We sell classroom coding kits under our own brand and have them made under contract. Teachers ask for a small robot football car that pupils can program, build and rebuild.

1. The car is controlled by a BBC micro:bit V2 card: 51.6 x 42 x 1.6 mm, with edge contacts at 1.27 mm pitch. Pupils plug it in by hand (allow a 40 N push). Its display must be visible and its USB socket within reach.
2. It gathers a 40 mm table-tennis ball, pushes it ahead and through gentle turns, and leaves it behind when it backs away.
3. It turns on the spot and reaches at least 0.3 m/s on a level floor with fresh cells.
4. It follows a dark line, obeys a 38 kHz infrared remote and has front lights. It offers a four-way 2.54 mm socket for a distance sensor and three spare signals.
5. It runs on three AA cells (IEC LR6, up to 14.5 x 50.5 mm), 4.5 V, for 3 hours at about 2 W.
6. At most 135 mm wide, 175 mm long and 75 mm high, and 250 g with cells, so that it fits our storage trays.
7. The ball attachment must fit our building blocks: holes at 8 mm pitch, 4.8 mm pins. Pupils reshape it by hand. It stays together under 2 N in any direction at its front end.
8. Pupils finish the car with a screwdriver and a small spanner, without soldering.
9. Indoor use. Toy safety to EN 71 and EN IEC 62115. The cells sit behind a cover that needs a tool, and its screw can't get lost.
10. 20,000 a year, at a factory cost below 14 euros without controller card and cells.
11. The maker is a toy moulder with hand assembly benches. Its moulds can have two slides at most.

# The design

**What the loads are**

The ball weighs under 3 g, so the car mostly moves itself. At an estimated 215 g it weighs 2.1 N. With rolling drag taken as 5% of that, each of two driven wheels needs 0.11 N x 21.5 mm / 2 = 0.0012 N m. The hard loads come from hands: 40 N on the controller card, 2 N at the front of the ball attachment, and pupils tightening screws.

**Two driven wheels and a ball under the nose**

Turning on the spot rules out car steering, which also needs a servo. Four driven wheels would turn, but they need two more gearmotors and scrub sideways. I use two driven wheels and a free ball 53.5 mm ahead of the axle.

Each wheel has a bought N20 gearmotor, 12 x 10 mm, with a 65:1 gearbox and a 3 mm D shaft. It runs at about 200 rpm unloaded, and a 43 mm wheel covers 135 mm a turn, so the car reaches 0.45 m/s. The same motor with 100:1 would give 130 rpm and 0.29 m/s, which is too slow. The estimated rated torque, 0.015 N m, is about twelve times the need.

**The circuit board as chassis**

A moulded tub with a board inside needs one more large tool and more screws. The cost aim decides against it: a 1.6 mm FR4 board, 70 mm wide and 97 mm long, carries everything.

The card socket stands 29.5 mm ahead of the axle and 24 mm behind the caster. A 40 N push bends the board by 40 x 29.5 x 24 / 53.5 = 529 N mm. Over a section modulus of 70 x 1.6² / 6 = 30 mm³ that is 18 MPa, and the board sags about 0.3 mm. A 1.0 mm board would sag four times as far under the soldered contacts.

The push puts 22 N on the caster and 9 N on each wheel. With its share of the weight a wheel carries 10 N, 6.5 mm outside the gearbox face. That gives 65 N mm, or about 25 MPa in the 3 mm shaft. Inside the gearbox, though, a 0.8 mm tail steadies the shaft 5.5 mm behind the face. It takes 65 / 5.5 = 12 N over 3 mm, some 700 MPa, which is too much to count on. The pupil therefore holds the board from below, between the lamps, while pushing the card in.

**The wheel sets the height under the deck**

The motors lie flat on the board, so its underside is 21.5 - 5 - 1.6 = 14.9 mm above the floor. This leaves room for a 12 mm caster ball with its bearings, for line sensors 8.9 mm above the floor and for the lamps. With a 34 mm wheel the underside would be at 10.4 mm, below the top of the caster ball.

The nylon caster ball runs against four 4 mm steel balls in an acetal housing, under an acetal cap that the board backs. Two tapping screws hold the stack.

A moulded ABS saddle holds each motor, with two M2 x 6 screws and trapped nuts. The screws end 0.4 mm above the saddle's ears, where 10 mm ones would stand up 4.4 mm. The wheel's 10 N acts 30.5 mm from the can's inner end and the saddle 9.2 mm from it, so the saddle holds down 10 x 30.5 / 9.2 = 33 N.

The gearbox is an open frame, which would take in fluff or a child's hair. An ABS sleeve with 0.8 mm walls is therefore pressed over it from the shaft's end.

The ABS hub has a D bore with two short crush ribs, so the wheel goes on by hand, with an estimated 55 N. A thumb should support the motor's back meanwhile, because the saddle's small keys only locate it. The natural-rubber tyre is stretched over the hub.

**Where three cells fit**

Cells side by side need a box 69 x 48 x 18.5 mm. Under the board there is 14.9 mm. Behind the motor clamps the box would end 62 mm behind the axle and make the car 183 mm long, over the limit. So it lies across the car on top of the clamps, between the tyres, with its top at 48 mm. Foam tape holds it without further parts.

The ABS lid hooks into one end wall with two tongues. At the other end is a necked screw that a thin lip in the lid should retain.

**A fork on the 8 mm grid**

A powered gripper would hold the ball better, but it adds a motor and cost. A passive fork gathers, pushes and releases.

Two T-shaped beams are bolted to the nose. On each sits a bent arm beam, with a bent tip beam under the arm, and a nine-hole cross beam ties both sides together. The 53.13 degree bend belongs to a 3-4-5 triangle, so five pitches along a bent leg land on the grid again. The right-hand beams are the left-hand ones turned over, so two moulds make all four.

The tips lie in the lowest layer, 16.5 to 24.4 mm up, and meet the ball at its equator. They toe in by 16 degrees to a 63 mm gap, which leaves 11.5 mm on each side of the ball. They reach 58 mm past the board, and the ball takes up the first 40 mm. A tip leg of four holes instead of six would end only 3 mm past the ball and leave a 72 mm gap.

Ten acetal pins snap the beams together. A 2 N lift at a tip acts 65 mm ahead of the arm's rear edge, and the two pins sit 3.7 mm from that edge. They share 2 x 65 / 3.7 = 35 N, or 18 N each. I aim for a pull-out force of 25 N, which fingers can still overcome.

**Supply and leads**

Two leads leave the box through its floor, with a tie inside as strain relief, and end in a keyed plug. Behind it come a 1.5 A fuse, a slide switch that cuts off the cells, and protection against reversed cells. The battery socket's pins come before the fuse and would be bare under the board, so a glued ABS cap covers them. The motors draw 0.4 A each when stalled, against 1 A for each bridge. A 3.3 V regulator behind a diode feeds the card and sensors, so USB can't drive the motors. No lead crosses a moving joint. The fuse, bridges, regulator and reversed-cell protection are specified but not drawn.

**Moulding at 20,000 a year**

This volume pays for moulds. ABS serves for clamps, gearbox sleeves, socket cap, hubs, box and beams, and acetal for the parts that slide or spring. Most parts need no slide. The tray has one for the lid's windows, and the pin has two that core its bore. The tyres are pressed in rubber and the battery contacts stamped from brass.

**Order of building**

The factory solders the board, glues the cap over the battery socket's pins, screws on the caster, clamps the motors, presses on their sleeves and solders their leads. It also stretches the tyres on the hubs and fits the contacts, springs and leads in the battery box. The pupil then:
- presses on the wheels and plugs in the card;
- loads the battery box, plugs it in and tapes it down;
- bolts on the T beams and pins the fork together.

For new cells, undo one screw, slide the lid 1.8 mm and lift it.

**Check against the brief**

1. Card: it plugs in upright, display forward and USB up. Seen level from the front, the cross beam hides the display's two lowest rows; from a little above, all five show. The 40 N push is missed with the car on its wheels, where the gearboxes' shaft tails may bend; it is met only with the board held from below. It needs a gearmotor rated for 10 N on the shaft, 6.5 mm outside its face, perhaps at a higher price.
2. Ball: gathering and release follow from the 63 mm gap. Gentle turns are to be tested. A fast spin will throw the ball out.
3. Turning on the spot: met. Speed: about 0.44 m/s expected, to be tested.
4. Line, remote, lights and sockets: all fitted, with the remote's receiver facing backward. On top of the board the lamps would have the fork right in front of them, and little of their light would go straight ahead. The 9 mm lamps therefore lie under the board and shine below the fork, 14.9 - 9 = 5.9 mm clear of the floor. They end 9 mm behind the fork's nuts, so the spanner still reaches these. How well the lamps show is to be tested. Line reading at 8.9 mm, with the lamps lit, is to be tested. Use of a distance sensor with the whole fork on is missed: the cross beam lies in front of it, 32 to 40 mm up, and must come off. The arm beams still cover its lower edge, so its readings are to be tested. The sensor also hides part of the card's display. Do these limits suit the buyer? Two of the three spare signals are the card's I2C lines, which suit I2C modules better than plain switches; the buyer must say whether they count as spare.
5. Cells: the largest LR6, 14.5 x 50.5 mm, fits the 15 mm rows and leaves its spring 4.8 mm. Run time: 2 W x 3 h / 3 = 2 Wh from each cell, to be tested. At 1.2 V that is 0.56 A and 1.7 Ah, while an alkaline AA cell gives some 1.5 Ah at such a draw, so three hours of steady running will probably be missed. Either the average draw must come down or the buyer must say whether a shorter run will do.
6. Size: met, at 120 x 155 x 65 mm. Mass: 215 g by estimate, to be weighed.
7. Grid: met. The 2 N load: 18 N a pin against an estimated 25 N, to be tested.
8. Tools: no soldering, one small spanner and one screwdriver. The lid's screw has a smaller recess than the fork's, so the kit includes a screwdriver with a reversible blade that fits both, its small end slim enough to enter the lid's 4.5 mm screw hole. Whether every pupil can press on a wheel is to be tested.
9. Cover: met, as a screw locks it. Retained screw: not shown. Its 2.2 mm thread lies under a 1.9 mm hole, but was driven in through that hole. Whether it can be turned out again must be tested before release; if so, the lid needs a stop that no thread has cut. Toy safety is missed until the battery box has a fuse of its own; the toy standards are then to be tested.
10. Cost: not costed; the sum against 14 euros must be done before release. The board as chassis, the passive fork, the shared beams and motors without encoders serve it.
11. Slides: met, two at most.

Weak spots I accept, except where something must change:
- There is no rear skid. The centre of mass is some 10 mm ahead of the axle and 28 mm up, so a drive force above 2.1 x 10 / 28 = 0.75 N lifts the nose. The drive blocks that we supply for the card must therefore ramp the motors up when starting forward, and down when stopping from reverse; they are still to be written. A pupil's own motor code must do the same.
- Tape alone holds the battery box, so it is best held in the hand while cells are changed.
- The box has no fuse of its own, so nothing stops a short circuit in its leads or plug. The fuse must move into the box, where its room and the red lead's way have to be worked out.
- Hair can still wind round the 1.2 mm of bare shaft between each gearbox's sleeve and the hub. This stays open: a collar on the sleeve, not in the model yet, must close the gap to a running clearance.
- Without encoders, distances depend on run time and cell voltage.
- The infrared receiver shares its pin, P11, with the card's button B.

The model that follows has neither the fuse in the box nor a gearmotor with that shaft rating. To do next:
1. Work out the fuse's room in the box and draw it; release waits for it.
2. Choose the gearmotor; release waits for this too.
3. Ask the buyer about the distance sensor's limits, the I2C signals and the run time; release waits for the answers.
4. Write the drive blocks with their motor ramps and try them on the car; release waits for them.
5. Draw the collar on the gearbox sleeve, test whether the lid's screw can be turned out, and add up the cost; release waits for all three.

design.py (build123d, millimetres) builds the pieces and their assembly, and ends with product, the parts list, where each made piece names the folder of its shop programs. Its other words: bodies: what moves as one, the first standing still; joins: how the copies of a body hold; joints: a tree, each at 0 in the pose drawn; holds_by: the pair that keeps a setting, or hand, or load; stops: copies that meet at the end of a range; couples: gears, screws, belts and cables; rolls: how it runs on the floor; cables: drawn only; order: each copy with the way it comes from, and how far; show: about six seconds of the product at work; along: threaded on before the wire is fixed; yearly: how many are made in a year; spec: the ratings, loads, sizes and flows of such a product; drives: what moves each axis; unit: two parts of one bought reducer or screw. Part 1 of 2:

FILE: design.py
"""Two-wheeled micro:bit teaching car with a bolt-on football fork. The axle lies along x at y = 0; the fork points to -y."""
import math

from build123d import *


DRAFT, SHUT_OFF_DRAFT = 0.5, 3
LEAN = math.tan(math.radians(DRAFT))
ON_BASE = (Align.CENTER, Align.CENTER, Align.MIN)
UNDER = (Align.CENTER, Align.CENTER, Align.MAX)
SIDES = (1, -1)  # the car's left, then its right

# Wheels
WHEEL_R, WHEEL_W, TRACK = 21.5, 19, 101
TYRE_BORE_R, SIDEWALL, TREAD_DEPTH = 13.75, 2, 1.3
SHOULDER = ((9.2, 18.4), (6.2, 21.1))  # half width and radius where the shoulder begins and ends
GROOVES, GROOVE_W, WAVE, TREAD_RIB_W, TREAD_RIB_SUNK = 20, 2.5, 1.2, 1, 0.4
TREAD_PHASE = 4.5
HUB_R, HUB_WALL, HUB_EDGE_R, TYRE_STRETCH = 18.75, 1.5, 1.6, 0.4
HUB_W = WHEEL_W - 2 * SIDEWALL
HUB_PARTING = 1 - HUB_W / 2
HUB_BOSS_D, HUB_RIBS, HUB_RIB_T, HUB_RIB_H = 6.6, 6, 1.1, 8
BORE_PLAY, CRUSH, CRUSH_RIB_D, CRUSH_RIB_L, CRUSH_RIB_RAMP, CRUSH_RIB_ANGLES = 0.06, 0.12, 0.8, 1.6, 0.5, (220, 320)

# Gearmotor: N20, 12 x 10, with a 3 mm D shaft
MOTOR_W, MOTOR_H, MOTOR_L, GEARBOX_L, GEARBOX_FACE_X = 12, 10, 15, 9, 44
SHAFT_D, SHAFT_FLAT, SHAFT_L, FLAT_FROM, BUSH_D, BUSH_H = 3, 1, 10, 2, 4, 0.7
FACE_HOLE_PITCH, FACE_HOLE_D = 9, 1.6
PLATE_T, MIDDLE_PLATE_Z, POST_D, POST_AT = 0.8, -5.9, 2.8, (4.3, 3.3)
MODULE, SPINDLE_D, SPINDLE_PLAY, SPINDLE_ANGLE = 0.15, 0.8, 0.04, 140
STAGES = ((12, 34), (12, 34), (13, 33), (11, 35))  # pinion and wheel, from the motor out
GEAR_CENTRES = MODULE * sum(STAGES[0]) / 2
CAN_WALL, END_CAP_T, END_BOSS_D, TAG_PITCH, TAG_L = 0.5, 1.2, 5, 8, 1.5
ROTOR_D, ROTOR_Z, ROTOR_L, ROTOR_SHAFT_D, COMMUTATOR_D, AIR_GAP = 7.4, -18.5, 7, 1, 2, 0.2
DENT_X, DENT_Z, DENT_W, DENT_L, DENT_DEPTH = 2.2, -15, 0.9, 4.5, 0.4
MOTOR_END = -GEARBOX_L - MOTOR_L
GEAR_SLEEVE_T, GEAR_SLEEVE_L, GEAR_SLEEVE_RIB_LEAN = 0.8, GEARBOX_L - 0.2, 5  # it stops just short of the board's edge

# Chassis board
BOARD_T, BOARD_W, BOARD_REAR, BOARD_NOSE, NOSE_SAG, REAR_CORNER_R, NOSE_CORNER_R = 1.6, 70, 34, -63, 14, 8, 4
DECK = WHEEL_R - MOTOR_H / 2
BOARD_Z = DECK - BOARD_T
SPARE_HOLE_AT = (30, 18.5)
M2_CLEAR, M4_CLEAR, TAPPING_CLEAR, TAPPING_PILOT = 2.4, 4.3, 2.6, 1.75

# Motor clamps
CLAMP_X, CLAMP_L, CLAMP_WALL = 29.2, 11.5, 1.5
SEAT_PLAY, KEY_PLAY, CAN_CRUSH, CAN_RIB_ANGLE = 0.15, 0.15, 0.12, 40
CLAMP_H = MOTOR_H + CLAMP_WALL
EAR_X, EAR_Y, EAR_W, EAR_H, NUT_POCKET_AF, NUT_POCKET_H = 30, 9.8, 8.2, 4, 4.15, 1.8

# Beams and pins: the 8 mm building-block grid, 4.9 bores with 6.2 x 0.8 counterbores
PITCH, BEAM_W, BEAM_H, BORE_D, COUNTERBORE_D, COUNTERBORE_H, CROSS_ARM = 8, 7.4, 7.9, 4.9, 6.2, 0.8, 1.9
BEAM_WALL, BEAM_EDGE_R, POCKET_L, POCKET_H, POCKET_RIM_R, CHANNEL_W = 1.1, 0.2, 2.2, 3, 3.45, 3.6
BEND_BLEND_R = 4
STUD_D, STUD_H, STUD_BORE_D, STUD_FLOOR = 4.8, 1.4, 2.8, 1.2
BORE_WAIST = 4.5  # where the two core pins of a bore meet
BEND = math.degrees(math.atan2(4, 3))  # the 3-4-5 bend that brings the holes back on the grid
FORK_Y = -60
PIN_D, PIN_BORE_D, PIN_HALF, PIN_COLLAR_D, PIN_COLLAR_H = 4.8, 3.1, 7.85, 5.9, 1.5
PIN_LIP_D, PIN_LIP_H, PIN_LIP_RAMP, PIN_LIP_LAND, PIN_SLOT_W, PIN_SLOT_L = 5.5, 0.75, 0.25, 0.1, 2, 6.6
PIN_RIB_D, PIN_RIB_W, PIN_RIB_L = 4.98, 0.8, 4.5

# Caster
CASTER_Y, BALL_D, BALL_PLAY, CASTER_D, CASTER_BOTTOM = -53.5, 12, 0.15, 16, 2.6
SUPPORT_D, SUPPORT_R, SUPPORT_PLAY, SUPPORT_SLOT_W, SUPPORT_FLOOR = 4, 6.1, 0.15, 3.2, 8.7
SUPPORT_Z = BALL_D / 2 + math.sqrt(((BALL_D + SUPPORT_D) / 2) ** 2 - SUPPORT_R**2)
CASTER_TOP = SUPPORT_Z + SUPPORT_D / 2 + 0.05
CASTER_EAR_X, CASTER_EAR_D, CASTER_EAR_BOTTOM, CASTER_BLEND_R, CASTER_LIP_R, CAP_PILOT_H = 8.3, 5.4, 6.3, 1, 5.4, 0.5

# Battery box for three IEC LR6 cells
BOX_L, BOX_W, BOX_H, BOX_SEAM, BOX_WALL, BOX_END_WALL, BOX_CORNER_R, BOX_EDGE_R = 69, 48, 18.5, 12.3, 1.4, 2, 1.8, 1.6
BOX_Y, TAPE_T, TAPE_L, TAPE_W, TAPE_CORNER_R = 2, 1, 9, 12, 1
BOX_Z = DECK + CLAMP_H + TAPE_T
CELL_D, CELL_L, CELL_PITCH, CELL_NIB_D, CELL_NIB_H, CELL_HEADROOM = 14.3, 50.3, 15, 5.1, 1.2, 0.5
CELL_Z = BOX_WALL + CELL_D / 2
CONTACT_T, CONTACT_W, CONTACT_H, DIMPLE_D, DIMPLE_H = 0.4, 10, 12.5, 2.6, 0.6
SOLDER_TAG_W, SOLDER_TAG_H, SOLDER_HOLE_D, CONTACT_CORNER_R = 3, 2.4, 1.2, 0.6
BARB_H, BARB_RAMP, BARB_BACK, BARB_UP, BARB_R = 0.35, 2, 0.6, 3.5, 0.2
SPRING_D, SPRING_WIRE, SPRING_COILS, SPRING_FITTED, SPRING_FREE = 5, 0.5, 3, 5, 7.5
BAY_FAR = BOX_L / 2 - BOX_END_WALL - (BOX_SEAM - BOX_WALL) * LEAN  # the bay's end walls, at its floor
BAY_NEAR = BAY_FAR - 2 * CONTACT_T - DIMPLE_H - CELL_L - SPRING_FITTED
PARTITION_T, RIB_T, RIB_LAP, DIVIDER_H, DIVIDER_L, CONTACT_PLAY, CONTACT_SIDE_PLAY = 1.2, 1, 1.1, 3.5, 36, 0.1, 0.2
LID_SCREW_X, LID_BOSS_D, LID_RECESS_D, TRAY_BOSS_D, LID_GAP = -28.5, 6.6, 4.5, 4.8, 0.1
TAPPING_SCREW = (2.2, 9.5, 4.2, 1.8, 0.9)  # thread, length, the head's width and height, point
LID_THREAD_L, LID_NECK_D, KEEPER_D, KEEPER_T, SLEEVE_D = 4.4, 1.6, 1.9, 0.5, 4.6
LID_SCREW_Z = BOX_SEAM + BOX_WALL
TRAY_BOSS_TOP = LID_SCREW_Z - TAPPING_SCREW[1] + LID_THREAD_L
WINDOW_Y, WINDOW_W, WINDOW_H, WINDOW_TOP, TONGUE_L, TONGUE_PLAY = 10, 5.5, 1.6, 17, 1.6, 0.2
GRIP_X, GRIP_RIDGES, GRIP_PITCH, GRIP_L = 21.5, 5, 1.3, 7
LEAD_D, LEAD_HOLE_D, LEAD_HOLE_AT = 1.1, 3.2, (-29.3, 15)
WIRE_WAY_W, WIRE_WAY_H, WIRE_WAY_L = 1, 2, 50
WIRE_WAY_Y = BOX_W / 2 - BOX_WALL - (BOX_SEAM - BOX_WALL) * LEAN - WIRE_WAY_W / 2
TIE_W, TIE_T, TIE_HEAD = 2.5, 1, (4.5, 3.5, 4.5)

# Controller card: BBC micro:bit V2, with its 1.27 mm edge connector
CARD_W, CARD_H, CARD_T, CARD_CORNER_R, CARD_Y, CARD_TOP = 51.6, 42, 1.6, 3, -29.5, 63.5
EDGE_PITCH, EDGE_WAYS, EDGE_H, RING_D, RING_Z, PLATING = 1.27, 40, 5.5, 4, -35, 0.025
RING_WAYS = (2, 10, 19, 28, 36)  # the first of the four ways that each ring pad spans
MATRIX_PITCH, MATRIX_Z, BUTTON_X, BUTTON_Z, BUTTON_W, TOUCH_Z = 4, -22, 19.8, -21, 6, -8
BUTTON_H, BUTTON_COVER_T, PLUNGER_D, BUTTON_STUD_D, BUTTON_STUD_PITCH = 3.2, 0.2, 3.5, 1.1, 4.3
RESET_AT, CARD_JST_X, MIC_AT = (-9.8, -2.9), -19.2, (8, -10.1)
USB_LEG_ATS = [(k * x, z) for k in SIDES for x, z in ((3.6, -1.6), (2.4, -4.2))]
# Resistors, capacitors and lamps on the card's back, by their length: x, z and angle
CARD_PARTS = {
    1.8: ((7.3, -1.7, 90), (5.5, -2.1, 90), (-5.1, -1.7, 90), (10.2, -7.6, 45), (-3.7, -13, 90), (-9.3, -14.6, 90), (-15.1, -12.4, 0), (15.9, -12.4, 90)),
    1.1: ((7.3, -4.4, 90), (5.5, -4.4, 90), (-5.1, -4.1, 90), (-7, -7.7, 90), (6, -6.9, 45), (14.6, -9.7, 135), (12.3, -9.3, 45), (12.2, -11.2, 135),
          (10, -13.3, 135), (7.1, -13.7, 45), (5, -12.6, 135), (3.5, -13.9, 135), (20, -13.9, 45), (18.3, -15, 135), (-10.5, -9.8, 90), (-11.8, -12.8, 135),
          (-12.9, -11.4, 45), (-11, -14.3, 45), (-14.5, -9.4, 0), (-17.5, -11.2, 0), (-21.1, -11.8, 0), (-19.5, -12.6, 90), (-18.1, -14.1, 45)),
}
SOCKET_L, SOCKET_W, SOCKET_H = 57, 8.4, 11

# Parts soldered through the board: where each stands, and its leads about that place
HEADER_PITCH, HEADER_H, HEADER_PIN_W, HEADER_PIN_H, HEADER_GRIP, LEAD_OUT = 2.54, 2.5, 0.64, 8.5, 0.03, 1.2
HEADER_ATS = [(-12.7 - k * HEADER_PITCH, 30) for k in range(3)]
HEADER_LEADS = [(0, k * HEADER_PITCH) for k in (1, 0, -1)]
SONAR_AT, SONAR_H = (0, -36.8), 8.5
SONAR_LEADS = [((k - 1.5) * HEADER_PITCH, 0) for k in range(4)]  # a 3.3 V HC-SR04 that looks forward: supply, trigger, echo, ground
INLET_AT, INLET_SIZE, INLET_LEADS, PLUG_TOP = (-26, 30), (5.8, 7.4, 7), [(0, -1.25), (0, 1.25)], 9.8  # JST XH
SOCKET_CAP_H, SOCKET_CAP_WALL, SOCKET_CAP_ROOF = 2.8, 1.4, 1
SWITCH_AT, SWITCH_SIZE, SWITCH_TRAVEL, KNOB_SIZE = (0, 27), (11.6, 5.6, 5.6), 2.5, (3.4, 4, 3.6)
SWITCH_LEADS, SWITCH_LUGS = [(k * SWITCH_TRAVEL, -1.5) for k in (1, 0, -1)], [(k * 5.3, 0) for k in SIDES]
RECEIVER_AT, RECEIVER_SIZE, RECEIVER_LIFT = (15, 27), (5.8, 3.2, 6.3), 1.3
RECEIVER_LEADS = [(k * HEADER_PITCH, 0) for k in (1, 0, -1)]  # TSOP382xx with its lens to the rear: output, ground, supply
LAMP_ATS, LAMP_D, LAMP_L, LAMP_FLANGE_D, LAMP_NECK = [(k * 28.3, -17) for k in SIDES], 8, 11, 9, 3
LAMP_LEADS = [((k - 1.5) * 1.8, 0) for k in range(4)]
PROBE_ATS, PROBE_SIZE = [(k * 10.2, -37) for k in SIDES], (4.9, 6.4, 6)
PROBE_LEADS = [(-1.27, -1.6), (1.27, -1.6), (1.27, 1.6), (-1.27, 1.6)]
MOTOR_PAD_X, WIRE_HOLE_D, FINE_HOLE_D, PIN_HOLE_D, LUG_HOLE_D, LEAD_W = 13.5, 0.8, 0.9, 1, 1.4, 0.5

CLAMP_SCREW_ATS = [(k * EAR_X, j * EAR_Y) for k in SIDES for j in SIDES]
FORK_SCREW_ATS = [(k * 2 * PITCH, FORK_Y + 2 * PITCH) for k in SIDES]
FORK_STUD_ATS = [(x, y - PITCH) for x, y in FORK_SCREW_ATS]
CASTER_SCREW_ATS = [(k * CASTER_EAR_X, CASTER_Y) for k in SIDES]
SPARE_HOLE_ATS = [(k * SPARE_HOLE_AT[0], SPARE_HOLE_AT[1]) for k in SIDES]
MOTOR_PAD_ATS = [(k * MOTOR_PAD_X, j * TAG_PITCH / 2) for k in SIDES for j in SIDES]


def polar(r, angle):
    return r * math.cos(math.radians(angle)), r * math.sin(math.radians(angle))


def level(z):
    return Plane.XY.offset(z)


# ---------------------------------------------------------------- fork

def run_of_holes(start, angle, count):
    return [Vector(*start) + Vector(*polar(k * PITCH, angle)) for k in range(count)]


def bent_runs(second_leg):
    """Four holes along x that end at the origin, then the second leg."""
    return [run_of_holes((-3 * PITCH, 0), 0, 4), run_of_holes((0, 0), -BEND, second_leg)]


CROSS_BEAM_RUNS = [run_of_holes((-4 * PITCH, 0), 0, 9)]
T_BEAM_RUNS = [run_of_holes((-PITCH, 0), 0, 3), run_of_holes((0, 0), 90, 3)]
ARM_BEAM_RUNS, TIP_BEAM_RUNS = bent_runs(4), bent_runs(6)  # the tip's longer leg closes in round the ball


def between(a, b):
    return Location((a + b) / 2, math.degrees(math.atan2(b.Y - a.Y, b.X - a.X)))


def beam_outline(runs, width, blend=0):
    with BuildSketch() as outline:
        for run in runs:
            with Locations(between(run[0], run[-1])):
                SlotCenterToCenter((run[-1] - run[0]).length, width)
        if blend:  # inside the bend
            fillet(outline.vertices().sort_by_distance(polar(width / 2, -90 - BEND / 2))[0], blend)
    return outline.sketch


def beam(runs, cross_ends=False, blend=0):
    """A beam through runs of holes, cored out from both faces between them."""
    holes = runs[0] + [hole for run in runs[1:] for hole in run[1:]]
    crosses = [Location(holes[0]), Location(holes[-1], -BEND)] if cross_ends else []
    outline, channel = beam_outline(runs, BEAM_W, blend), beam_outline(runs, CHANNEL_W)
    with BuildPart() as part:
        extrude(outline, amount=BEAM_H, taper=DRAFT)
        fillet(part.edges().group_by(Axis.Z)[-1], BEAM_EDGE_R)
        with BuildSketch(mode=Mode.PRIVATE) as pockets:
            with Locations(*[between(a, b) for run in runs for a, b in zip(run, run[1:])]):
                Rectangle(POCKET_L, BEAM_W - 2 * BEAM_WALL)
            with Locations(*holes):
                Circle(POCKET_RIM_R, mode=Mode.SUBTRACT)
        for z, way, reach in ((0, 1, BORE_WAIST), (BEAM_H, -1, BEAM_H - BORE_WAIST)):
            with BuildSketch(level(z)):
                add(pockets.sketch)
            extrude(amount=way * POCKET_H, taper=DRAFT, mode=Mode.SUBTRACT)
            with BuildSketch(level(z)):
                add(channel)
            extrude(amount=way * COUNTERBORE_H, taper=2 * DRAFT, mode=Mode.SUBTRACT)
            with BuildSketch(level(z)):
                with Locations(*holes):
                    Circle(COUNTERBORE_D / 2)
            extrude(amount=way * COUNTERBORE_H, taper=2 * DRAFT, mode=Mode.SUBTRACT)
            with BuildSketch(level(z)):
                with Locations(*(holes[1:-1] if cross_ends else holes)):
                    Circle(BORE_D / 2 + reach * LEAN)
            extrude(amount=way * reach, taper=DRAFT, mode=Mode.SUBTRACT)
            for cross in crosses:
                for size in ((BORE_D, CROSS_ARM), (CROSS_ARM, BORE_D)):
                    with BuildSketch(level(z)):
                        with Locations(cross):
                            RectangleRounded(*(v + 2 * reach * LEAN for v in size), 0.4 + reach * LEAN)
                    extrude(amount=way * reach, taper=DRAFT, mode=Mode.SUBTRACT)
    return part.part


def make_cross_beam():
    return beam(CROSS_BEAM_RUNS)


def make_t_beam():
    """The stem's end hole is a full-faced seat for the M4 screw; a hollow stud under its middle hole enters the board and keeps the beam from turning."""
    plain, (_, stud, screw) = beam(T_BEAM_RUNS), T_BEAM_RUNS[1]
    with BuildPart() as part:
        add(plain)
        for hole, height in ((screw, BEAM_H), (stud, BORE_WAIST)):
            with Locations(hole):
                Cylinder(COUNTERBORE_D / 2 + 0.1, height, align=ON_BASE)
        with BuildSketch():
            with Locations(stud):
                Circle(STUD_D / 2)
        extrude(amount=-STUD_H, taper=DRAFT)
        chamfer(part.edges().group_by(Axis.Z)[0], 0.3)
        for hole, d, start, end, taper in ((screw, M4_CLEAR, BORE_WAIST, 0, -DRAFT), (screw, M4_CLEAR, BORE_WAIST, BEAM_H, -DRAFT),
                                           (stud, BORE_D, BORE_WAIST, STUD_FLOOR, DRAFT), (stud, STUD_BORE_D, STUD_FLOOR, -STUD_H, -DRAFT)):
            with BuildSketch(level(start)):
                with Locations(hole):
                    Circle(d / 2)
            extrude(amount=end - start, taper=taper, mode=Mode.SUBTRACT)
    return part.part


def make_arm_beam():
    return beam(ARM_BEAM_RUNS, cross_ends=True, blend=BEND_BLEND_R)


def make_tip_beam():
    return beam(TIP_BEAM_RUNS, cross_ends=True, blend=BEND_BLEND_R)


def make_friction_pin():
    """The split ends rub in the bores with a rib each, and spring out into the far counterbores; a ramp behind each lip lets it pull out again."""
    r, lip, collar = PIN_D / 2, PIN_HALF - PIN_LIP_H, PIN_COLLAR_H / 2
    crest = lip + PIN_LIP_RAMP
    with BuildPart() as pin:
        with BuildSketch(Plane.XZ):
            Polygon((0, collar), (r, collar), (r, lip), (PIN_LIP_D / 2, crest), (PIN_LIP_D / 2, crest + PIN_LIP_LAND), (r, PIN_HALF), (0, PIN_HALF), align=None)
        revolve(axis=Axis.Z)
        with BuildSketch():  # each lip fades out toward the slot, so that it passes the bore when its leg gives 0.3
            SlotOverall(PIN_LIP_D + 0.02, PIN_D + 0.02)
        extrude(amount=PIN_HALF, mode=Mode.INTERSECT)
        with BuildSketch(level(collar)):
            Circle(PIN_RIB_D / 2)
            Rectangle(PIN_COLLAR_D, PIN_RIB_W, mode=Mode.INTERSECT)
        extrude(amount=PIN_RIB_L)
        Cylinder(PIN_COLLAR_D / 2, collar, align=ON_BASE)
        Cone(PIN_BORE_D / 2 - PIN_HALF * LEAN, PIN_BORE_D / 2, PIN_HALF, align=ON_BASE, mode=Mode.SUBTRACT)
        with BuildSketch(Plane.XZ):
            with Locations((0, PIN_HALF)):
                SlotOverall(2 * PIN_SLOT_L, PIN_SLOT_W, rotation=90)
        extrude(amount=PIN_D, both=True, mode=Mode.SUBTRACT)
        mirror(about=Plane.XY)
    return pin.part


# ---------------------------------------------------------------- wheels (z outward along the axle)

def tyre_section(sunk):
    """The tyre's section with its crown and shoulders sunk by so much."""
    (wall_w, wall_r), (crown_w, crown_r) = SHOULDER
    side = WHEEL_W / 2
    with BuildSketch(Plane.XZ) as section:
        with BuildLine():
            crown = ThreePointArc((crown_r - sunk, -crown_w + sunk / 3), (WHEEL_R - sunk, 0), (crown_r - sunk, crown_w - sunk / 3))
            for end, way in ((0, -1), (1, 1)):
                shoulder = TangentArc(crown @ end, (wall_r - sunk / 2, way * (wall_w + sunk / 20)), tangent=(crown % end) * way)
                Line(shoulder @ 1, (TYRE_BORE_R, way * side))
            Line((TYRE_BORE_R, -side), (TYRE_BORE_R, side))
        make_face()
    return section.sketch


def tread_groove():
    """One wavy groove across the tread, on +x; a thin rib stays standing in its middle."""
    half = WHEEL_W / 2
    with BuildPart() as groove:
        with BuildSketch(Plane.YZ.offset(TYRE_BORE_R + 2)):
            with BuildLine():
                for edge in (-GROOVE_W / 2, GROOVE_W / 2):
                    ThreePointArc((edge, -half), (edge - WAVE, -half / 2), (edge, 0))
                    ThreePointArc((edge, 0), (edge + WAVE, half / 2), (edge, half))
                for end in (-half, half):
                    Line((-GROOVE_W / 2, end), (GROOVE_W / 2, end))
            make_face()
        extrude(amount=WHEEL_R - TYRE_BORE_R, dir=(1, 0, 0))
        revolve(tyre_section(TREAD_DEPTH), axis=Axis.Z, mode=Mode.SUBTRACT)
        Cylinder(WHEEL_R - TREAD_RIB_SUNK, TREAD_RIB_W, rotation=(0, 0, 180), mode=Mode.SUBTRACT)
    return groove.part


def make_tyre():
    """A thin U-section shell that is stretched over the hub's drum."""
    section, groove = tyre_section(0), tread_groove()
    with BuildPart() as tyre:
        revolve(section, axis=Axis.Z)
        with PolarLocations(0, GROOVES, start_angle=180 / GROOVES):
            add(groove, mode=Mode.SUBTRACT)
        with BuildSketch(Plane.XZ) as seat:
            Rectangle(HUB_R - TYRE_STRETCH, HUB_W, align=(Align.MIN, Align.CENTER))
            fillet(seat.vertices().group_by(Axis.X)[-1], HUB_EDGE_R - TYRE_STRETCH)
        revolve(axis=Axis.Z, mode=Mode.SUBTRACT)
    return tyre.part


HUB_BOSS_END = GEARBOX_FACE_X + FLAT_FROM - TRACK / 2  # the boss stops on the shoulder of the shaft's flat
HUB_SEAT_END = HUB_BOSS_END + 7


def make_hub():
    face, under = HUB_W / 2, HUB_W / 2 - HUB_WALL
    with BuildPart() as hub:
        with BuildSketch(Plane.XZ) as cup:
            inside, lean = HUB_R - HUB_WALL, 1.5 * HUB_W * LEAN
            Polygon((0, under), (inside - lean, under), (inside, -face), (HUB_R - 0.5, -face), (HUB_R, HUB_PARTING), (HUB_R - lean, face), (0, face), align=None)
            fillet(cup.vertices().sort_by_distance((HUB_R, face))[0], HUB_EDGE_R)
            fillet(cup.vertices().sort_by_distance((inside, under))[0], 0.6)
        revolve(axis=Axis.Z)
        with BuildSketch(level(under + 0.5)):  # ribs
            with PolarLocations(0, HUB_RIBS // 2, angular_range=180):
                Rectangle(2 * HUB_R - 1.6 * HUB_WALL, HUB_RIB_T)
        extrude(amount=-HUB_RIB_H - 0.5, taper=DRAFT)
        with BuildSketch(level(under)):
            Circle(HUB_BOSS_D / 2)
        extrude(amount=HUB_BOSS_END - under, taper=DRAFT)
        with BuildSketch():  # for the N20's 3 mm D shaft
            Circle(SHAFT_D / 2 + BORE_PLAY)
            with Locations((0, SHAFT_FLAT)):
                Rectangle(2 * SHAFT_D, SHAFT_D, align=(Align.CENTER, Align.MIN), mode=Mode.SUBTRACT)
        extrude(amount=face, both=True, mode=Mode.SUBTRACT)
        with Locations(*[(*polar((SHAFT_D + CRUSH_RIB_D) / 2 - CRUSH, angle), HUB_SEAT_END - CRUSH_RIB_L) for angle in CRUSH_RIB_ANGLES]):
            # Two crush ribs at the seat's far end push the shaft against the flat; they are short, so that the wheel goes on and off by hand
            Cylinder(CRUSH_RIB_D / 2, CRUSH_RIB_L, align=ON_BASE)
            Cone(CRUSH_RIB_D / 4, CRUSH_RIB_D / 2, CRUSH_RIB_RAMP, align=UNDER)
        with BuildSketch(level(HUB_BOSS_END)):  # lead-in
            Circle(SHAFT_D / 2 + 0.3)
            with Locations((0, SHAFT_FLAT + 0.3)):
                Rectangle(2 * SHAFT_D, SHAFT_D, align=(Align.CENTER, Align.MIN), mode=Mode.SUBTRACT)
        extrude(amount=0.8, taper=30, mode=Mode.SUBTRACT)
        with BuildSketch(level(face)):
            Circle(SHAFT_D / 2 + 0.2)
        extrude(amount=HUB_SEAT_END - face, taper=2 * DRAFT, mode=Mode.SUBTRACT)
    return hub.part


# ---------------------------------------------------------------- gearmotor (shaft along +z from the gearbox's face)

def can_outline(inset=0.0):
    with BuildSketch() as outline:
        Circle(MOTOR_W / 2 - inset)
        Rectangle(MOTOR_W, MOTOR_H - 2 * inset, mode=Mode.INTERSECT)
    return outline.sketch


def toothed(teeth, angle, gap=False):
    """A spur gear's outline with a tooth, or a gap, toward that angle."""
    r, step = MODULE * teeth / 2, 360 / teeth
    flank = ((r - 1.25 * MODULE, 0.29), (r, 0.21), (r + 0.9 * MODULE, 0.08))
    tooth = [(radius, -share) for radius, share in flank] + list(flank[::-1])
    with BuildSketch() as outline:
        Polygon(*[polar(radius, angle + (k + share + gap / 2) * step) for k in range(teeth) for radius, share in tooth], align=None)
    return outline.sketch


FIRST_SPINDLE, THIRD_SPINDLE = polar(GEAR_CENTRES, SPINDLE_ANGLE), polar(GEAR_CENTRES, SPINDLE_ANGLE + 180)
POSTS = [(k * POST_AT[0], k * POST_AT[1]) for k in SIDES]


def make_motor_can():
    outside, inside, length = can_outline(), can_outline(CAN_WALL), MOTOR_L - END_CAP_T
    with BuildPart() as can:
        extrude(outside.moved(Pos(0, 0, -GEARBOX_L)), amount=-length)
        extrude(inside.moved(Pos(0, 0, -GEARBOX_L - 1)), amount=-length, mode=Mode.SUBTRACT)
        Cylinder((ROTOR_SHAFT_D + SPINDLE_PLAY) / 2, 2 * MOTOR_L, mode=Mode.SUBTRACT)
        with Locations(*[(k * DENT_X, j * MOTOR_H / 2, DENT_Z) for k in SIDES for j in SIDES]):  # dents that keep the magnets
            Box(DENT_W, 2 * DENT_DEPTH, DENT_L, mode=Mode.SUBTRACT)
    return can.part


def make_motor_magnet():
    inside = can_outline(CAN_WALL)
    with BuildPart() as magnet:
        with BuildSketch(level(ROTOR_Z - 0.5)):
            add(inside)
            Circle(ROTOR_D / 2 + AIR_GAP, mode=Mode.SUBTRACT)
            with Locations((2, 0)):
                Rectangle(MOTOR_W, MOTOR_H, align=(Align.MIN, Align.CENTER), mode=Mode.INTERSECT)
        extrude(amount=ROTOR_L + 1)
    return magnet.part


def make_motor_end_cap():
    outside = can_outline()
    with BuildPart() as cap:
        extrude(outside.moved(Pos(0, 0, MOTOR_END)), amount=END_CAP_T)
        with Locations((0, 0, MOTOR_END)):
            Cylinder(END_BOSS_D / 2, 1, align=UNDER)
            Cylinder((ROTOR_SHAFT_D + SPINDLE_PLAY) / 2, MOTOR_L, mode=Mode.SUBTRACT)
            with GridLocations(TAG_PITCH, 0, 2, 1):
                Box(0.3, 1.5, MOTOR_L, mode=Mode.SUBTRACT)
    return cap.part


def make_motor_brush():
    """Solder tag outside, leaf on the commutator inside."""
    leaf_z = MOTOR_END + END_CAP_T + 0.8
    with BuildPart() as brush:
        with Locations((TAG_PITCH / 2, 0, MOTOR_END - TAG_L)):
            Box(0.3, 1.5, TAG_L + END_CAP_T + 1.6, align=ON_BASE)
        with BuildSketch(level(leaf_z)):
            Polygon((TAG_PITCH / 2, 0.5), (TAG_PITCH / 2, COMMUTATOR_D / 2 + 0.15), (-0.8, COMMUTATOR_D / 2 + 0.15), (-0.8, COMMUTATOR_D / 2), (2.5, COMMUTATOR_D / 2), align=None)
        extrude(amount=0.8)
    return brush.part


def make_motor_armature():
    """Three wound poles, commutator, shaft and the first pinion."""
    pinion = toothed(STAGES[0][0], SPINDLE_ANGLE)
    with BuildPart() as armature:
        with BuildSketch(level(ROTOR_Z)):
            Circle(ROTOR_D / 2)
            with PolarLocations(ROTOR_D / 2, 3):
                Rectangle(3.6, 1, mode=Mode.SUBTRACT)
        extrude(amount=ROTOR_L)
        with BuildSketch(level(ROTOR_Z - 1.2)):
            with PolarLocations(1.9, 3, start_angle=60):
                RectangleRounded(2.2, 2.4, 0.6)
        extrude(amount=ROTOR_L + 2.4)
        with Locations((0, 0, MOTOR_END - 0.8)):
            Cylinder(ROTOR_SHAFT_D / 2, MOTOR_L + 2, align=ON_BASE)
        with Locations((0, 0, MOTOR_END + END_CAP_T + 0.05)):
            Cylinder(COMMUTATOR_D / 2, MOTOR_L - END_CAP_T - 1.1, align=ON_BASE)
        extrude(pinion.moved(Pos(0, 0, -GEARBOX_L + PLATE_T + 0.1)), amount=1.5)
    return armature.part


def make_gearbox_frame():
    """Two end plates, a part plate between them, two posts and the two spindles."""
    with BuildPart() as frame:
        for z in (-PLATE_T, -GEARBOX_L):
            with BuildSketch(level(z)):
                RectangleRounded(MOTOR_W, MOTOR_H, 0.6)
            extrude(amount=PLATE_T)
        with BuildSketch(level(MIDDLE_PLATE_Z)):
            RectangleRounded(MOTOR_W, MOTOR_H, 0.6)
            with Locations((-1, 0.8)):
                Rectangle(MOTOR_W, MOTOR_H, align=(Align.MAX, Align.MIN), mode=Mode.SUBTRACT)
        extrude(amount=PLATE_T)
        with BuildSketch():
            with Locations(*POSTS):
                Circle(POST_D / 2)
            with Locations(FIRST_SPINDLE):
                Circle(SPINDLE_D / 2)
        extrude(amount=-GEARBOX_L)
        with Locations(THIRD_SPINDLE):
            Cylinder(SPINDLE_D / 2, -MIDDLE_PLATE_Z, align=UNDER)
        Cylinder(BUSH_D / 2, BUSH_H, align=ON_BASE)
        Cylinder((SHAFT_D + SPINDLE_PLAY) / 2, 2 * PLATE_T, mode=Mode.SUBTRACT)
        Cylinder((SPINDLE_D + SPINDLE_PLAY) / 2, -MIDDLE_PLATE_Z, align=UNDER, mode=Mode.SUBTRACT)
        with Locations((0, 0, -GEARBOX_L)):
            Cylinder(1.5, PLATE_T, align=ON_BASE, mode=Mode.SUBTRACT)
        with GridLocations(FACE_HOLE_PITCH, 0, 2, 1):
            Cylinder(FACE_HOLE_D / 2, PLATE_T, align=UNDER, mode=Mode.SUBTRACT)
    return frame.part


def cluster(stage, wheel_toward, pinion_toward, start, wheel_from, wheel_to, pinion_to, end):
    """The wheel of one stage and the pinion of the next on a sleeve; heights are measured from the gearbox's face."""
    wheel, pinion = toothed(STAGES[stage][1], wheel_toward, gap=True), toothed(STAGES[stage + 1][0], pinion_toward)
    with BuildPart() as gear:
        extrude(wheel.moved(Pos(0, 0, wheel_from)), amount=wheel_to - wheel_from)
        extrude(pinion.moved(Pos(0, 0, wheel_to)), amount=pinion_to - wheel_to)
        with Locations((0, 0, start)):
            Cylinder(0.6, end - start, align=ON_BASE)
            Cylinder((SPINDLE_D + SPINDLE_PLAY) / 2, end - start, align=ON_BASE, mode=Mode.SUBTRACT)
    return gear.part


def make_first_gear():
    return cluster(0, SPINDLE_ANGLE + 180, SPINDLE_ANGLE + 180, -8.15, -7.8, -6.8, -3.9, -0.85)


def make_second_gear():
    return cluster(1, SPINDLE_ANGLE, SPINDLE_ANGLE + 180, -5.05, -4.9, -4, -2.7, -2.55)


def make_third_gear():
    return cluster(2, SPINDLE_ANGLE, SPINDLE_ANGLE, -5.05, -3.8, -2.8, -1, -0.85)


def make_output_shaft():
    wheel = toothed(STAGES[3][1], SPINDLE_ANGLE + 180, gap=True)
    with BuildPart() as shaft:
        extrude(wheel.moved(Pos(0, 0, -1.05)), amount=-1.45)
        with Locations((0, 0, -1.05)):
            Cylinder(SHAFT_D / 2, SHAFT_L + 1.05, align=ON_BASE)
            Cylinder(BUSH_D / 2, 0.2, align=ON_BASE)
        chamfer(shaft.edges().group_by(Axis.Z)[-1], 0.3)
        Cylinder(SPINDLE_D / 2, -MIDDLE_PLATE_Z, align=UNDER)
        with Locations((0, SHAFT_FLAT, FLAT_FROM)):
            Box(SHAFT_D, SHAFT_D, SHAFT_L, align=(Align.CENTER, Align.MIN, Align.MIN), mode=Mode.SUBTRACT)
    return shaft.part


def make_gearbox_sleeve():
    """A cup over the open gearbox, pushed on along the shaft; four short crush ribs at its floor grip the gearbox's front plate."""
    inside = [size + 2 * SEAT_PLAY for size in (MOTOR_W, MOTOR_H)]
    with BuildPart() as sleeve:
        with BuildSketch(level(-GEAR_SLEEVE_L)):
            RectangleRounded(*(size + 2 * GEAR_SLEEVE_T for size in inside), 0.6 + GEAR_SLEEVE_T)
        extrude(amount=GEAR_SLEEVE_L + GEAR_SLEEVE_T, taper=DRAFT)
        with BuildSketch(level(-GEAR_SLEEVE_L)):
            RectangleRounded(*inside, 0.6)
        extrude(amount=GEAR_SLEEVE_L, taper=DRAFT, mode=Mode.SUBTRACT)
        with BuildSketch():
            with GridLocations(MOTOR_W - 2 * CRUSH + CRUSH_RIB_D, MOTOR_H / 2, 2, 2):
                Rectangle(CRUSH_RIB_D, CRUSH_RIB_D)
        extrude(amount=-CRUSH_RIB_L, taper=GEAR_SLEEVE_RIB_LEAN)
        Cylinder(BUSH_D / 2 + SEAT_PLAY, GEAR_SLEEVE_T, align=ON_BASE, mode=Mode.SUBTRACT)
    return sleeve.part


def clamp_tunnel():
    """The section of the motor's seat: the N20 can's top, with straight drafted legs and a crush rib on each shoulder."""
    r = MOTOR_W / 2 + SEAT_PLAY
    foot = r + MOTOR_H / 2 * math.tan(math.radians(SHUT_OFF_DRAFT))
    rib_y, rib_z = polar(MOTOR_W / 2 - CAN_CRUSH, CAN_RIB_ANGLE)
    with BuildSketch(Plane.YZ) as tunnel:
        with Locations((0, MOTOR_H / 2)):
            Circle(r)
        Rectangle(2 * MOTOR_W, MOTOR_H + SEAT_PLAY, align=(Align.CENTER, Align.MIN), mode=Mode.INTERSECT)
        Polygon((-foot, 0), (foot, 0), (r, MOTOR_H / 2), (-r, MOTOR_H / 2), align=None)
        with Locations(*[(k * (rib_y + CLAMP_WALL / 2), MOTOR_H / 2 + rib_z) for k in SIDES]):
            Rectangle(CLAMP_WALL, CLAMP_WALL, align=(Align.CENTER, Align.MIN), mode=Mode.SUBTRACT)
    return tunnel.sketch


def make_motor_clamp():
    """A saddle on the can, x outward along the motor. Its ears, each with a trapped M2 nut, are screwed down flat on the board.
    The crush ribs then press the can onto the board; they push toward the saddle's corners, so that legs and roof are pulled and not bent."""
    tunnel, ears = clamp_tunnel(), [(EAR_X - CLAMP_X, k * EAR_Y) for k in SIDES]
    with BuildPart() as clamp:
        with BuildSketch():
            Rectangle(CLAMP_L, MOTOR_W + 2 * CLAMP_WALL + 0.2)
        extrude(amount=CLAMP_H, taper=DRAFT)
        fillet(clamp.edges().group_by(Axis.Z)[-1].filter_by(Axis.X), 1.2)
        with BuildSketch():
            with Locations((EAR_X - CLAMP_X, 0)):
                SlotCenterToCenter(2 * EAR_Y, EAR_W, rotation=90)
        extrude(amount=EAR_H, taper=DRAFT)
        extrude(tunnel, amount=CLAMP_L, both=True, mode=Mode.SUBTRACT)
        with Locations(*[(GEARBOX_FACE_X + DENT_Z - CLAMP_X, k * DENT_X, MOTOR_H + SEAT_PLAY) for k in SIDES]):  # keys in the can's dents
            Box(DENT_L - 2 * KEY_PLAY, DENT_W - 2 * KEY_PLAY, SEAT_PLAY + DENT_DEPTH - KEY_PLAY, align=UNDER)
        with BuildSketch(level(EAR_H)):  # ISO 4032 M2
            with Locations(*ears):
                RegularPolygon(NUT_POCKET_AF / 2, 6, major_radius=False)
        extrude(amount=-NUT_POCKET_H, mode=Mode.SUBTRACT)
        with Locations(*ears):
            Cylinder(M2_CLEAR / 2, EAR_H, align=ON_BASE, mode=Mode.SUBTRACT)
    return clamp.part


# ---------------------------------------------------------------- caster (origin on the floor under the ball)

def caster_outline(d=CASTER_D):
    """A round body with two ears blended into it."""
    with BuildSketch() as outline:
        Circle(d / 2)
        SlotCenterToCenter(2 * CASTER_EAR_X, CASTER_EAR_D)
        fillet([v for v in outline.vertices() if abs(v.X) < d / 2 and abs(v.Y) > 1], CASTER_BLEND_R)
    return outline.sketch


def caster_body():
    ears = caster_outline(CASTER_D - 0.1)
    with BuildPart() as body:
        with BuildSketch(level(CASTER_TOP)):
            Circle(CASTER_D / 2)
        extrude(amount=CASTER_BOTTOM - CASTER_TOP, taper=DRAFT)
        chamfer(body.edges().group_by(Axis.Z)[0], 0.8)
        with BuildSketch(level(CASTER_TOP)):
            add(ears)
        extrude(amount=CASTER_EAR_BOTTOM - CASTER_TOP, taper=DRAFT)
    return body.part


def make_caster_housing():
    body, seat = caster_body(), BALL_D / 2 + BALL_PLAY
    lip_z = BALL_D / 2 - math.sqrt(seat**2 - CASTER_LIP_R**2)
    with BuildPart() as housing:
        add(body)
        with BuildSketch(Plane.XZ):  # the ball's room and the lip that keeps it
            with BuildLine():
                Polyline((seat, BALL_D / 2), (seat + (CASTER_TOP - BALL_D / 2) * LEAN, CASTER_TOP), (0, CASTER_TOP), (0, 0), (CASTER_LIP_R, 0), (CASTER_LIP_R, lip_z))
                RadiusArc((CASTER_LIP_R, lip_z), (seat, BALL_D / 2), -seat)
            make_face()
        revolve(axis=Axis.Z, mode=Mode.SUBTRACT)
        with BuildSketch(level(CASTER_TOP)):
            with PolarLocations(SUPPORT_R - SUPPORT_PLAY, 4, start_angle=45):  # each ball bears on the two edges of its slot
                Circle(SUPPORT_D / 2 + SUPPORT_PLAY)
                Rectangle(SUPPORT_D, SUPPORT_SLOT_W, align=(Align.MIN, Align.CENTER))
                Rectangle(SUPPORT_D / 2, SUPPORT_D, align=(Align.MAX, Align.CENTER))
        extrude(amount=SUPPORT_FLOOR - CASTER_TOP, taper=DRAFT, mode=Mode.SUBTRACT)
        with Locations(*[(k * CASTER_EAR_X, 0, CASTER_EAR_BOTTOM) for k in SIDES]):
            Cylinder(TAPPING_PILOT / 2, CASTER_TOP, align=ON_BASE, mode=Mode.SUBTRACT)
    return housing.part


def make_caster_cap():
    """The race that the support balls bear on; a pilot sets it in the housing's bore."""
    outline = caster_outline()
    with BuildPart() as cap:
        extrude(outline.moved(Pos(0, 0, CASTER_TOP)), amount=BOARD_Z - CASTER_TOP)
        with BuildSketch(level(CASTER_TOP)):
            Circle(BALL_D / 2 + BALL_PLAY - 0.05)
            with PolarLocations(SUPPORT_R, 4, start_angle=45):
                Circle(SUPPORT_D / 2 + SUPPORT_PLAY, mode=Mode.SUBTRACT)
        extrude(amount=-CAP_PILOT_H)
        with GridLocations(2 * CASTER_EAR_X, 0, 2, 1):
            Cylinder(TAPPING_CLEAR / 2, BOARD_Z, align=ON_BASE, mode=Mode.SUBTRACT)
    return cap.part


def make_ball(d):
    with BuildPart() as ball:
        Sphere(d / 2)
    return ball.part


# ---------------------------------------------------------------- battery box (origin in the middle of its underside)

def box_skin():
    """The outside of tray and lid together, drafted both ways from the seam."""
    with BuildPart() as skin:
        for height in (-BOX_SEAM, BOX_H - BOX_SEAM):
            with BuildSketch(level(BOX_SEAM)):
                RectangleRounded(BOX_L, BOX_W, BOX_CORNER_R)
            extrude(amount=height, taper=DRAFT)
        rims = skin.edges().group_by(Axis.Z)
        fillet(rims[0] + rims[-1], BOX_EDGE_R)
    return skin.part


def make_battery_tray():
    skin, depth, inside_w = box_skin(), BOX_SEAM - BOX_WALL, BOX_W - 2 * BOX_WALL
    lean = depth * LEAN
    near, far = BAY_NEAR - lean, BAY_FAR + lean
    slot = CONTACT_T + CONTACT_PLAY + 2 * lean
    with BuildPart() as tray:
        add(skin)
        with BuildSketch(Plane.XZ):  # above the seam only the end wall stands
            Polygon((-BOX_L, BOX_SEAM), (far, BOX_SEAM), (far + BOX_H * LEAN, BOX_SEAM + BOX_H), (-BOX_L, BOX_SEAM + BOX_H), align=None)
        extrude(amount=BOX_W, both=True, mode=Mode.SUBTRACT)
        with BuildSketch(level(BOX_SEAM)):
            start, end = -BOX_L / 2 + BOX_WALL, near - PARTITION_T
            with Locations(((start + far) / 2, 0)):
                Rectangle(far - start, inside_w)
        extrude(amount=-depth, taper=DRAFT, mode=Mode.SUBTRACT)
        with BuildSketch(level(BOX_SEAM)):  # a partition between the cells and the leads' room, and a hooked rib at each edge of each contact
            front, rear = -(BOX_W - BOX_WALL) / 2, CELL_PITCH + CONTACT_W / 2 + CONTACT_SIDE_PLAY + RIB_T  # the black lead passes behind it
            with Locations(((end + near) / 2, (front + rear) / 2)):
                Rectangle(PARTITION_T, rear - front)
            for wall, way in ((far, -1), (near, 1)):
                for middle, cells in ((way * CELL_PITCH / 2, 2), (-way * CELL_PITCH, 1)):
                    for k in SIDES:
                        edge = middle + k * ((CONTACT_W + (cells - 1) * CELL_PITCH) / 2 + CONTACT_SIDE_PLAY)
                        with Locations((wall, edge + k * RIB_T / 2)):
                            Rectangle(2 * slot, RIB_T)
                        with Locations((wall + way * (slot + RIB_T / 2), edge + k * (RIB_T - RIB_LAP) / 2)):
                            Rectangle(RIB_T, RIB_T + RIB_LAP)
        extrude(amount=-depth, taper=-DRAFT)
        with BuildSketch(level(BOX_WALL)):  # the black lead is pressed in between this rib and the rear wall, under the last cell
            with Locations(((near + far) / 2, WIRE_WAY_Y - (WIRE_WAY_W + RIB_T) / 2)):
                Rectangle(WIRE_WAY_L, RIB_T)
        extrude(amount=WIRE_WAY_H, taper=DRAFT)
        with BuildSketch(level(BOX_WALL)):  # screw boss, tied to the partition
            with Locations((LID_SCREW_X, 0)):
                Circle(TRAY_BOSS_D / 2 + (TRAY_BOSS_TOP - BOX_WALL) * LEAN)
                Rectangle(end + PARTITION_T / 2 - LID_SCREW_X, 2 * RIB_T, align=(Align.MIN, Align.CENTER))
        extrude(amount=TRAY_BOSS_TOP - BOX_WALL, taper=DRAFT)
        with BuildSketch(level(BOX_WALL)):  # dividers between the cells
            with Locations(*[((near + far) / 2, k * CELL_PITCH / 2) for k in SIDES]):
                Rectangle(DIVIDER_L, RIB_T + 0.1)
        extrude(amount=DIVIDER_H, taper=DRAFT)
        with BuildSketch(level(TRAY_BOSS_TOP)):
            with Locations((LID_SCREW_X, 0)):
                Circle(TAPPING_PILOT / 2 + 0.02)
        extrude(amount=BOX_WALL - TRAY_BOSS_TOP, taper=DRAFT, mode=Mode.SUBTRACT)
        with Locations(LEAD_HOLE_AT):
            Cylinder(LEAD_HOLE_D / 2, BOX_WALL, align=ON_BASE, mode=Mode.SUBTRACT)
        with Locations(*[(BOX_L / 2, k * WINDOW_Y, WINDOW_TOP) for k in SIDES]):
            Box(2 * BOX_END_WALL + 0.2, WINDOW_W, WINDOW_H, align=UNDER, mode=Mode.SUBTRACT)
    return tray.part


LID_END = BOX_L / 2 - BOX_END_WALL - LID_GAP


def make_battery_lid():
    """Slides toward +x until its tongues lie in the tray's windows; one screw locks it.
    Undone, the screw's thread rises into a sleeve and stops under a thin lip, so that it stays with the lid."""
    skin, under = box_skin(), BOX_H - BOX_WALL
    with BuildPart() as lid:
        add(skin)
        with BuildSketch(Plane.XZ):
            Polygon((-BOX_L, BOX_SEAM), (LID_END, BOX_SEAM), (LID_END - BOX_H * LEAN, BOX_SEAM + BOX_H), (-BOX_L, BOX_SEAM + BOX_H), align=None)
        extrude(amount=BOX_W, both=True, mode=Mode.INTERSECT)
        with BuildSketch(level(BOX_SEAM)):
            with Locations((2 * BOX_WALL, 0)):
                RectangleRounded(BOX_L + 2 * BOX_WALL, BOX_W - 2 * BOX_WALL, 0.6)
        extrude(amount=under - BOX_SEAM, taper=DRAFT, mode=Mode.SUBTRACT)
        with BuildSketch(level(under)):
            with Locations((LID_SCREW_X, 0)):
                Circle(LID_BOSS_D / 2)
        extrude(amount=BOX_SEAM - under, taper=DRAFT)
        with BuildSketch(level(BOX_SEAM)):  # sleeve
            with Locations((LID_SCREW_X, 0)):
                Circle(SLEEVE_D / 2)
        extrude(amount=TRAY_BOSS_TOP - BOX_SEAM, taper=DRAFT)
        with BuildSketch(level(under)):  # ribs that keep the cells down
            with Locations(((BAY_NEAR + BAY_FAR) / 2, 0)):
                with GridLocations(0, CELL_PITCH, 1, 3):
                    Rectangle(DIVIDER_L, RIB_T)
        extrude(amount=BOX_WALL + CELL_D + CELL_HEADROOM - under)
        with BuildSketch(level(under)):  # lugs that centre the lid between the tray's walls
            for k in SIDES:
                with Locations((LID_SCREW_X + 0.5, k * (BOX_W / 2 - BOX_WALL - 0.15 - RIB_T * 0.6))):
                    Rectangle(3, RIB_T * 1.2)
        extrude(amount=BOX_SEAM - 1.5 - under, taper=DRAFT)
        with Locations(*[(LID_SCREW_X + 0.5, k * (BOX_W / 2 - BOX_WALL), under) for k in SIDES]):
            Box(2.8, RIB_T, under - BOX_SEAM, align=UNDER)
        with BuildSketch(Plane.XZ):
            top, bottom, tip = WINDOW_TOP - TONGUE_PLAY, WINDOW_TOP - WINDOW_H + TONGUE_PLAY, LID_END + TONGUE_L
            Polygon((LID_END - 2.5, bottom), (tip, bottom), (tip, top - 0.3), (tip - 0.5, top), (LID_END - 0.2, top), (LID_END - 0.2, under), (LID_END - 2.5, under), align=None)
        tongue = extrude(amount=WINDOW_W / 2 - 0.25, both=True, mode=Mode.PRIVATE)
        with GridLocations(0, 2 * WINDOW_Y, 1, 2):
            add(tongue)
        with BuildSketch(level(BOX_H)):  # thumb grip
            for k in range(GRIP_RIDGES):
                with Locations((GRIP_X + (k - 2) * GRIP_PITCH, 0)):
                    SlotOverall(GRIP_L - (GRIP_RIDGES - 1 - k), 0.6, rotation=90)
        extrude(amount=0.25)
        with BuildSketch(level(BOX_H)):
            with Locations((LID_SCREW_X, 0)):
                Circle(LID_RECESS_D / 2)
        extrude(amount=LID_SCREW_Z - BOX_H, taper=DRAFT, mode=Mode.SUBTRACT)
        with BuildSketch(level(TRAY_BOSS_TOP)):
            with Locations((LID_SCREW_X, 0)):
                Circle(TAPPING_CLEAR / 2)
        extrude(amount=LID_SCREW_Z - KEEPER_T - TRAY_BOSS_TOP, taper=DRAFT, mode=Mode.SUBTRACT)
        with Locations((LID_SCREW_X, 0, LID_SCREW_Z)):
            Cylinder(KEEPER_D / 2, KEEPER_T, align=UNDER, mode=Mode.SUBTRACT)
    return lid.part


CONTACT_FOOT = -CELL_D / 2

CONTACT_HEAD = CONTACT_FOOT + CONTACT_H
SOLDER_HOLE_Y = CONTACT_HEAD + SOLDER_TAG_H / 2 - 0.2


def contact_outline(cells):
    """Corners of a contact's blank, as (x, y, radius). A barb on each edge bites into the tray's slot; a single contact has a solder tag."""
    half, tag, r = (CONTACT_W + (cells - 1) * CELL_PITCH) / 2, SOLDER_TAG_W / 2, CONTACT_CORNER_R
    top = [(tag, CONTACT_HEAD), (tag, CONTACT_HEAD + SOLDER_TAG_H), (-tag, CONTACT_HEAD + SOLDER_TAG_H), (-tag, CONTACT_HEAD)] if cells == 1 else []
    crest = CONTACT_FOOT + BARB_UP
    edge = [(half, CONTACT_FOOT, r), (half, crest - BARB_RAMP, r), (half + BARB_H, crest, BARB_R), (half, crest + BARB_BACK, BARB_R), (half, CONTACT_HEAD, r)]
    return [*edge, *[(x, y, r) for x, y in top], *[(-x, y, radius) for x, y, radius in edge[::-1]]]


def contact(cells):
    """A plate with a dimple at each cell: it meets the plus nib, or centres the spring."""
    with BuildPart() as plate:
        with BuildSketch() as blank:
            Polygon(*[corner[:2] for corner in contact_outline(cells)], align=None)
            for x, y, radius in contact_outline(cells):
                fillet(blank.vertices().sort_by_distance((x, y))[0], radius)
            if cells == 1:
                with Locations((0, SOLDER_HOLE_Y)):
                    Circle(SOLDER_HOLE_D / 2, mode=Mode.SUBTRACT)
        extrude(amount=CONTACT_T)
        for z, mode in ((CONTACT_T, Mode.ADD), (0, Mode.SUBTRACT)):
            with Locations((0, 0, z)):
                with GridLocations(CELL_PITCH, 0, cells, 1):
                    Cone(DIMPLE_D / 2 + DIMPLE_H, DIMPLE_D / 2, DIMPLE_H, align=ON_BASE, mode=mode)
    return plate.part


def make_link_contact():
    return contact(2)


def make_end_contact():
    return contact(1)


def make_cell_spring():
    with BuildPart() as spring:
        with BuildSketch():
            Circle(SPRING_D / 2)
            Circle(SPRING_D / 2 - SPRING_WIRE, mode=Mode.SUBTRACT)
        extrude(amount=SPRING_FITTED)
    return spring.part


def make_cell():
    with BuildPart() as cell:
        Cylinder(CELL_D / 2, CELL_L - CELL_NIB_H, align=ON_BASE)
        fillet(cell.edges().filter_by(GeomType.CIRCLE), 0.5)
        Cylinder(CELL_NIB_D / 2, CELL_L, align=ON_BASE)
    return cell.part


def make_lead_tie():
    """A cable tie drawn tight round both leads and cut short. It can't pass their hole, so a pull never reaches the solder tags."""
    bundle = (2 * LEAD_D + 0.2, LEAD_D + 0.1)
    with BuildPart() as tie:
        with BuildSketch():
            SlotOverall(*(size + 2 * TIE_T for size in bundle))
            SlotOverall(*bundle, mode=Mode.SUBTRACT)
        extrude(amount=TIE_W)
        with Locations((0, LEAD_D, 0)):
            Box(*TIE_HEAD, align=(Align.CENTER, Align.MIN, Align.MIN))
    return tie.part


def make_tape_pad():
    with BuildPart() as pad:
        with BuildSketch():
            RectangleRounded(TAPE_L, TAPE_W, TAPE_CORNER_R)
        extrude(amount=TAPE_T)
    return pad.part


# ---------------------------------------------------------------- chassis board and what is soldered through it

def board_outline():
    half, shoulder = BOARD_W / 2, BOARD_NOSE + NOSE_SAG
    with BuildSketch() as outline:
        with BuildLine():
            Polyline((half, shoulder), (half, BOARD_REAR), (-half, BOARD_REAR), (-half, shoulder))
            ThreePointArc((-half, shoulder), (0, BOARD_NOSE), (half, shoulder))
        make_face()
        fillet(outline.vertices().group_by(Axis.Y)[-1], REAR_CORNER_R)
        fillet(outline.vertices().group_by(Axis.Y)[0], NOSE_CORNER_R)
    return outline.sketch


def about(places, offsets):
    return [(x + u, y + v) for x, y in places for u, v in offsets]


MOUNTING_HOLES = {M2_CLEAR: CLAMP_SCREW_ATS, TAPPING_CLEAR: CASTER_SCREW_ATS, M4_CLEAR: FORK_SCREW_ATS, BORE_D: SPARE_HOLE_ATS + FORK_STUD_ATS}
LEAD_HOLES = {
    WIRE_HOLE_D: MOTOR_PAD_ATS,
    FINE_HOLE_D: about(LAMP_ATS, LAMP_LEADS) + about(PROBE_ATS, PROBE_LEADS) + about([RECEIVER_AT], RECEIVER_LEADS),
    PIN_HOLE_D: about(HEADER_ATS, HEADER_LEADS) + about([SONAR_AT], SONAR_LEADS) + about([INLET_AT], INLET_LEADS) + about([SWITCH_AT], SWITCH_LEADS),
    LUG_HOLE_D: about([SWITCH_AT], SWITCH_LUGS),
}


def make_chassis_board():
    outline = board_outline()
    with BuildPart() as board:
        with BuildSketch():
            add(outline)
            for d, places in (MOUNTING_HOLES | LEAD_HOLES).items():
                with Locations(*places):
                    Circle(d / 2, mode=Mode.SUBTRACT)
        extrude(amount=BOARD_T)
    return board.part


def leads(places, top, width=LEAD_W):
    """Square leads from that height down through the board, whose top is z = 0."""
    with BuildPart() as pins:
        with Locations(*[(x, y, top) for x, y in places]):
            Box(width, width, top + BOARD_T + LEAD_OUT, align=UNDER)
    return pins.part


def make_card_socket():
    """80-way micro:bit edge socket, surface mounted."""
    depth = DECK + SOCKET_H - (CARD_TOP - CARD_H)
    with BuildPart() as socket:
        Box(SOCKET_L, SOCKET_W, SOCKET_H, align=ON_BASE)
        with Locations((0, 0, SOCKET_H)):
            Box(CARD_W + 0.05, CARD_T - 0.03, depth, align=UNDER, mode=Mode.SUBTRACT)
        chamfer(socket.faces().sort_by(Axis.Z)[-1].inner_wires()[0].edges(), 0.6)
    return socket.part


def make_sonar_socket():
    pins = leads(SONAR_LEADS, 1, HEADER_PIN_W)
    with BuildPart() as socket:
        Box(4 * HEADER_PITCH + 0.4, HEADER_PITCH, SONAR_H, align=ON_BASE)
        with Locations(*[(x, y, SONAR_H) for x, y in SONAR_LEADS]):
            Box(1, 1, 6, align=UNDER, mode=Mode.SUBTRACT)
        add(pins)
    return socket.part


def make_header_base():
    with BuildPart() as base:
        with BuildSketch() as blocks:
            with Locations(*HEADER_LEADS):
                Rectangle(HEADER_PITCH - 0.06, HEADER_PITCH)
            chamfer(blocks.vertices(), 0.3)
            with Locations(*HEADER_LEADS):
                Rectangle(HEADER_PIN_W - HEADER_GRIP, HEADER_PIN_W - HEADER_GRIP, mode=Mode.SUBTRACT)
        extrude(amount=HEADER_H)
    return base.part


def make_header_pin():
    blank = leads([(0, 0)], HEADER_PIN_H, HEADER_PIN_W)
    with BuildPart() as pin:
        add(blank)
        chamfer(pin.edges().group_by(Axis.Z)[-1], 0.15)
    return pin.part


def make_battery_socket():
    """JST B2B-XH-A."""
    (w, length, h), pins = INLET_SIZE, leads(INLET_LEADS, 6, HEADER_PIN_W)
    with BuildPart() as socket:
        Box(w, length, h, align=ON_BASE)
        with Locations((0, 0, 2)):
            Box(w - 1.6, length - 1.6, h, align=ON_BASE, mode=Mode.SUBTRACT)
        with Locations(*[(-w / 2, y * 1.4, 3.5) for _, y in INLET_LEADS]):  # keyways
            Box(2, 1.2, h, align=ON_BASE, mode=Mode.SUBTRACT)
        add(pins)
    return socket.part
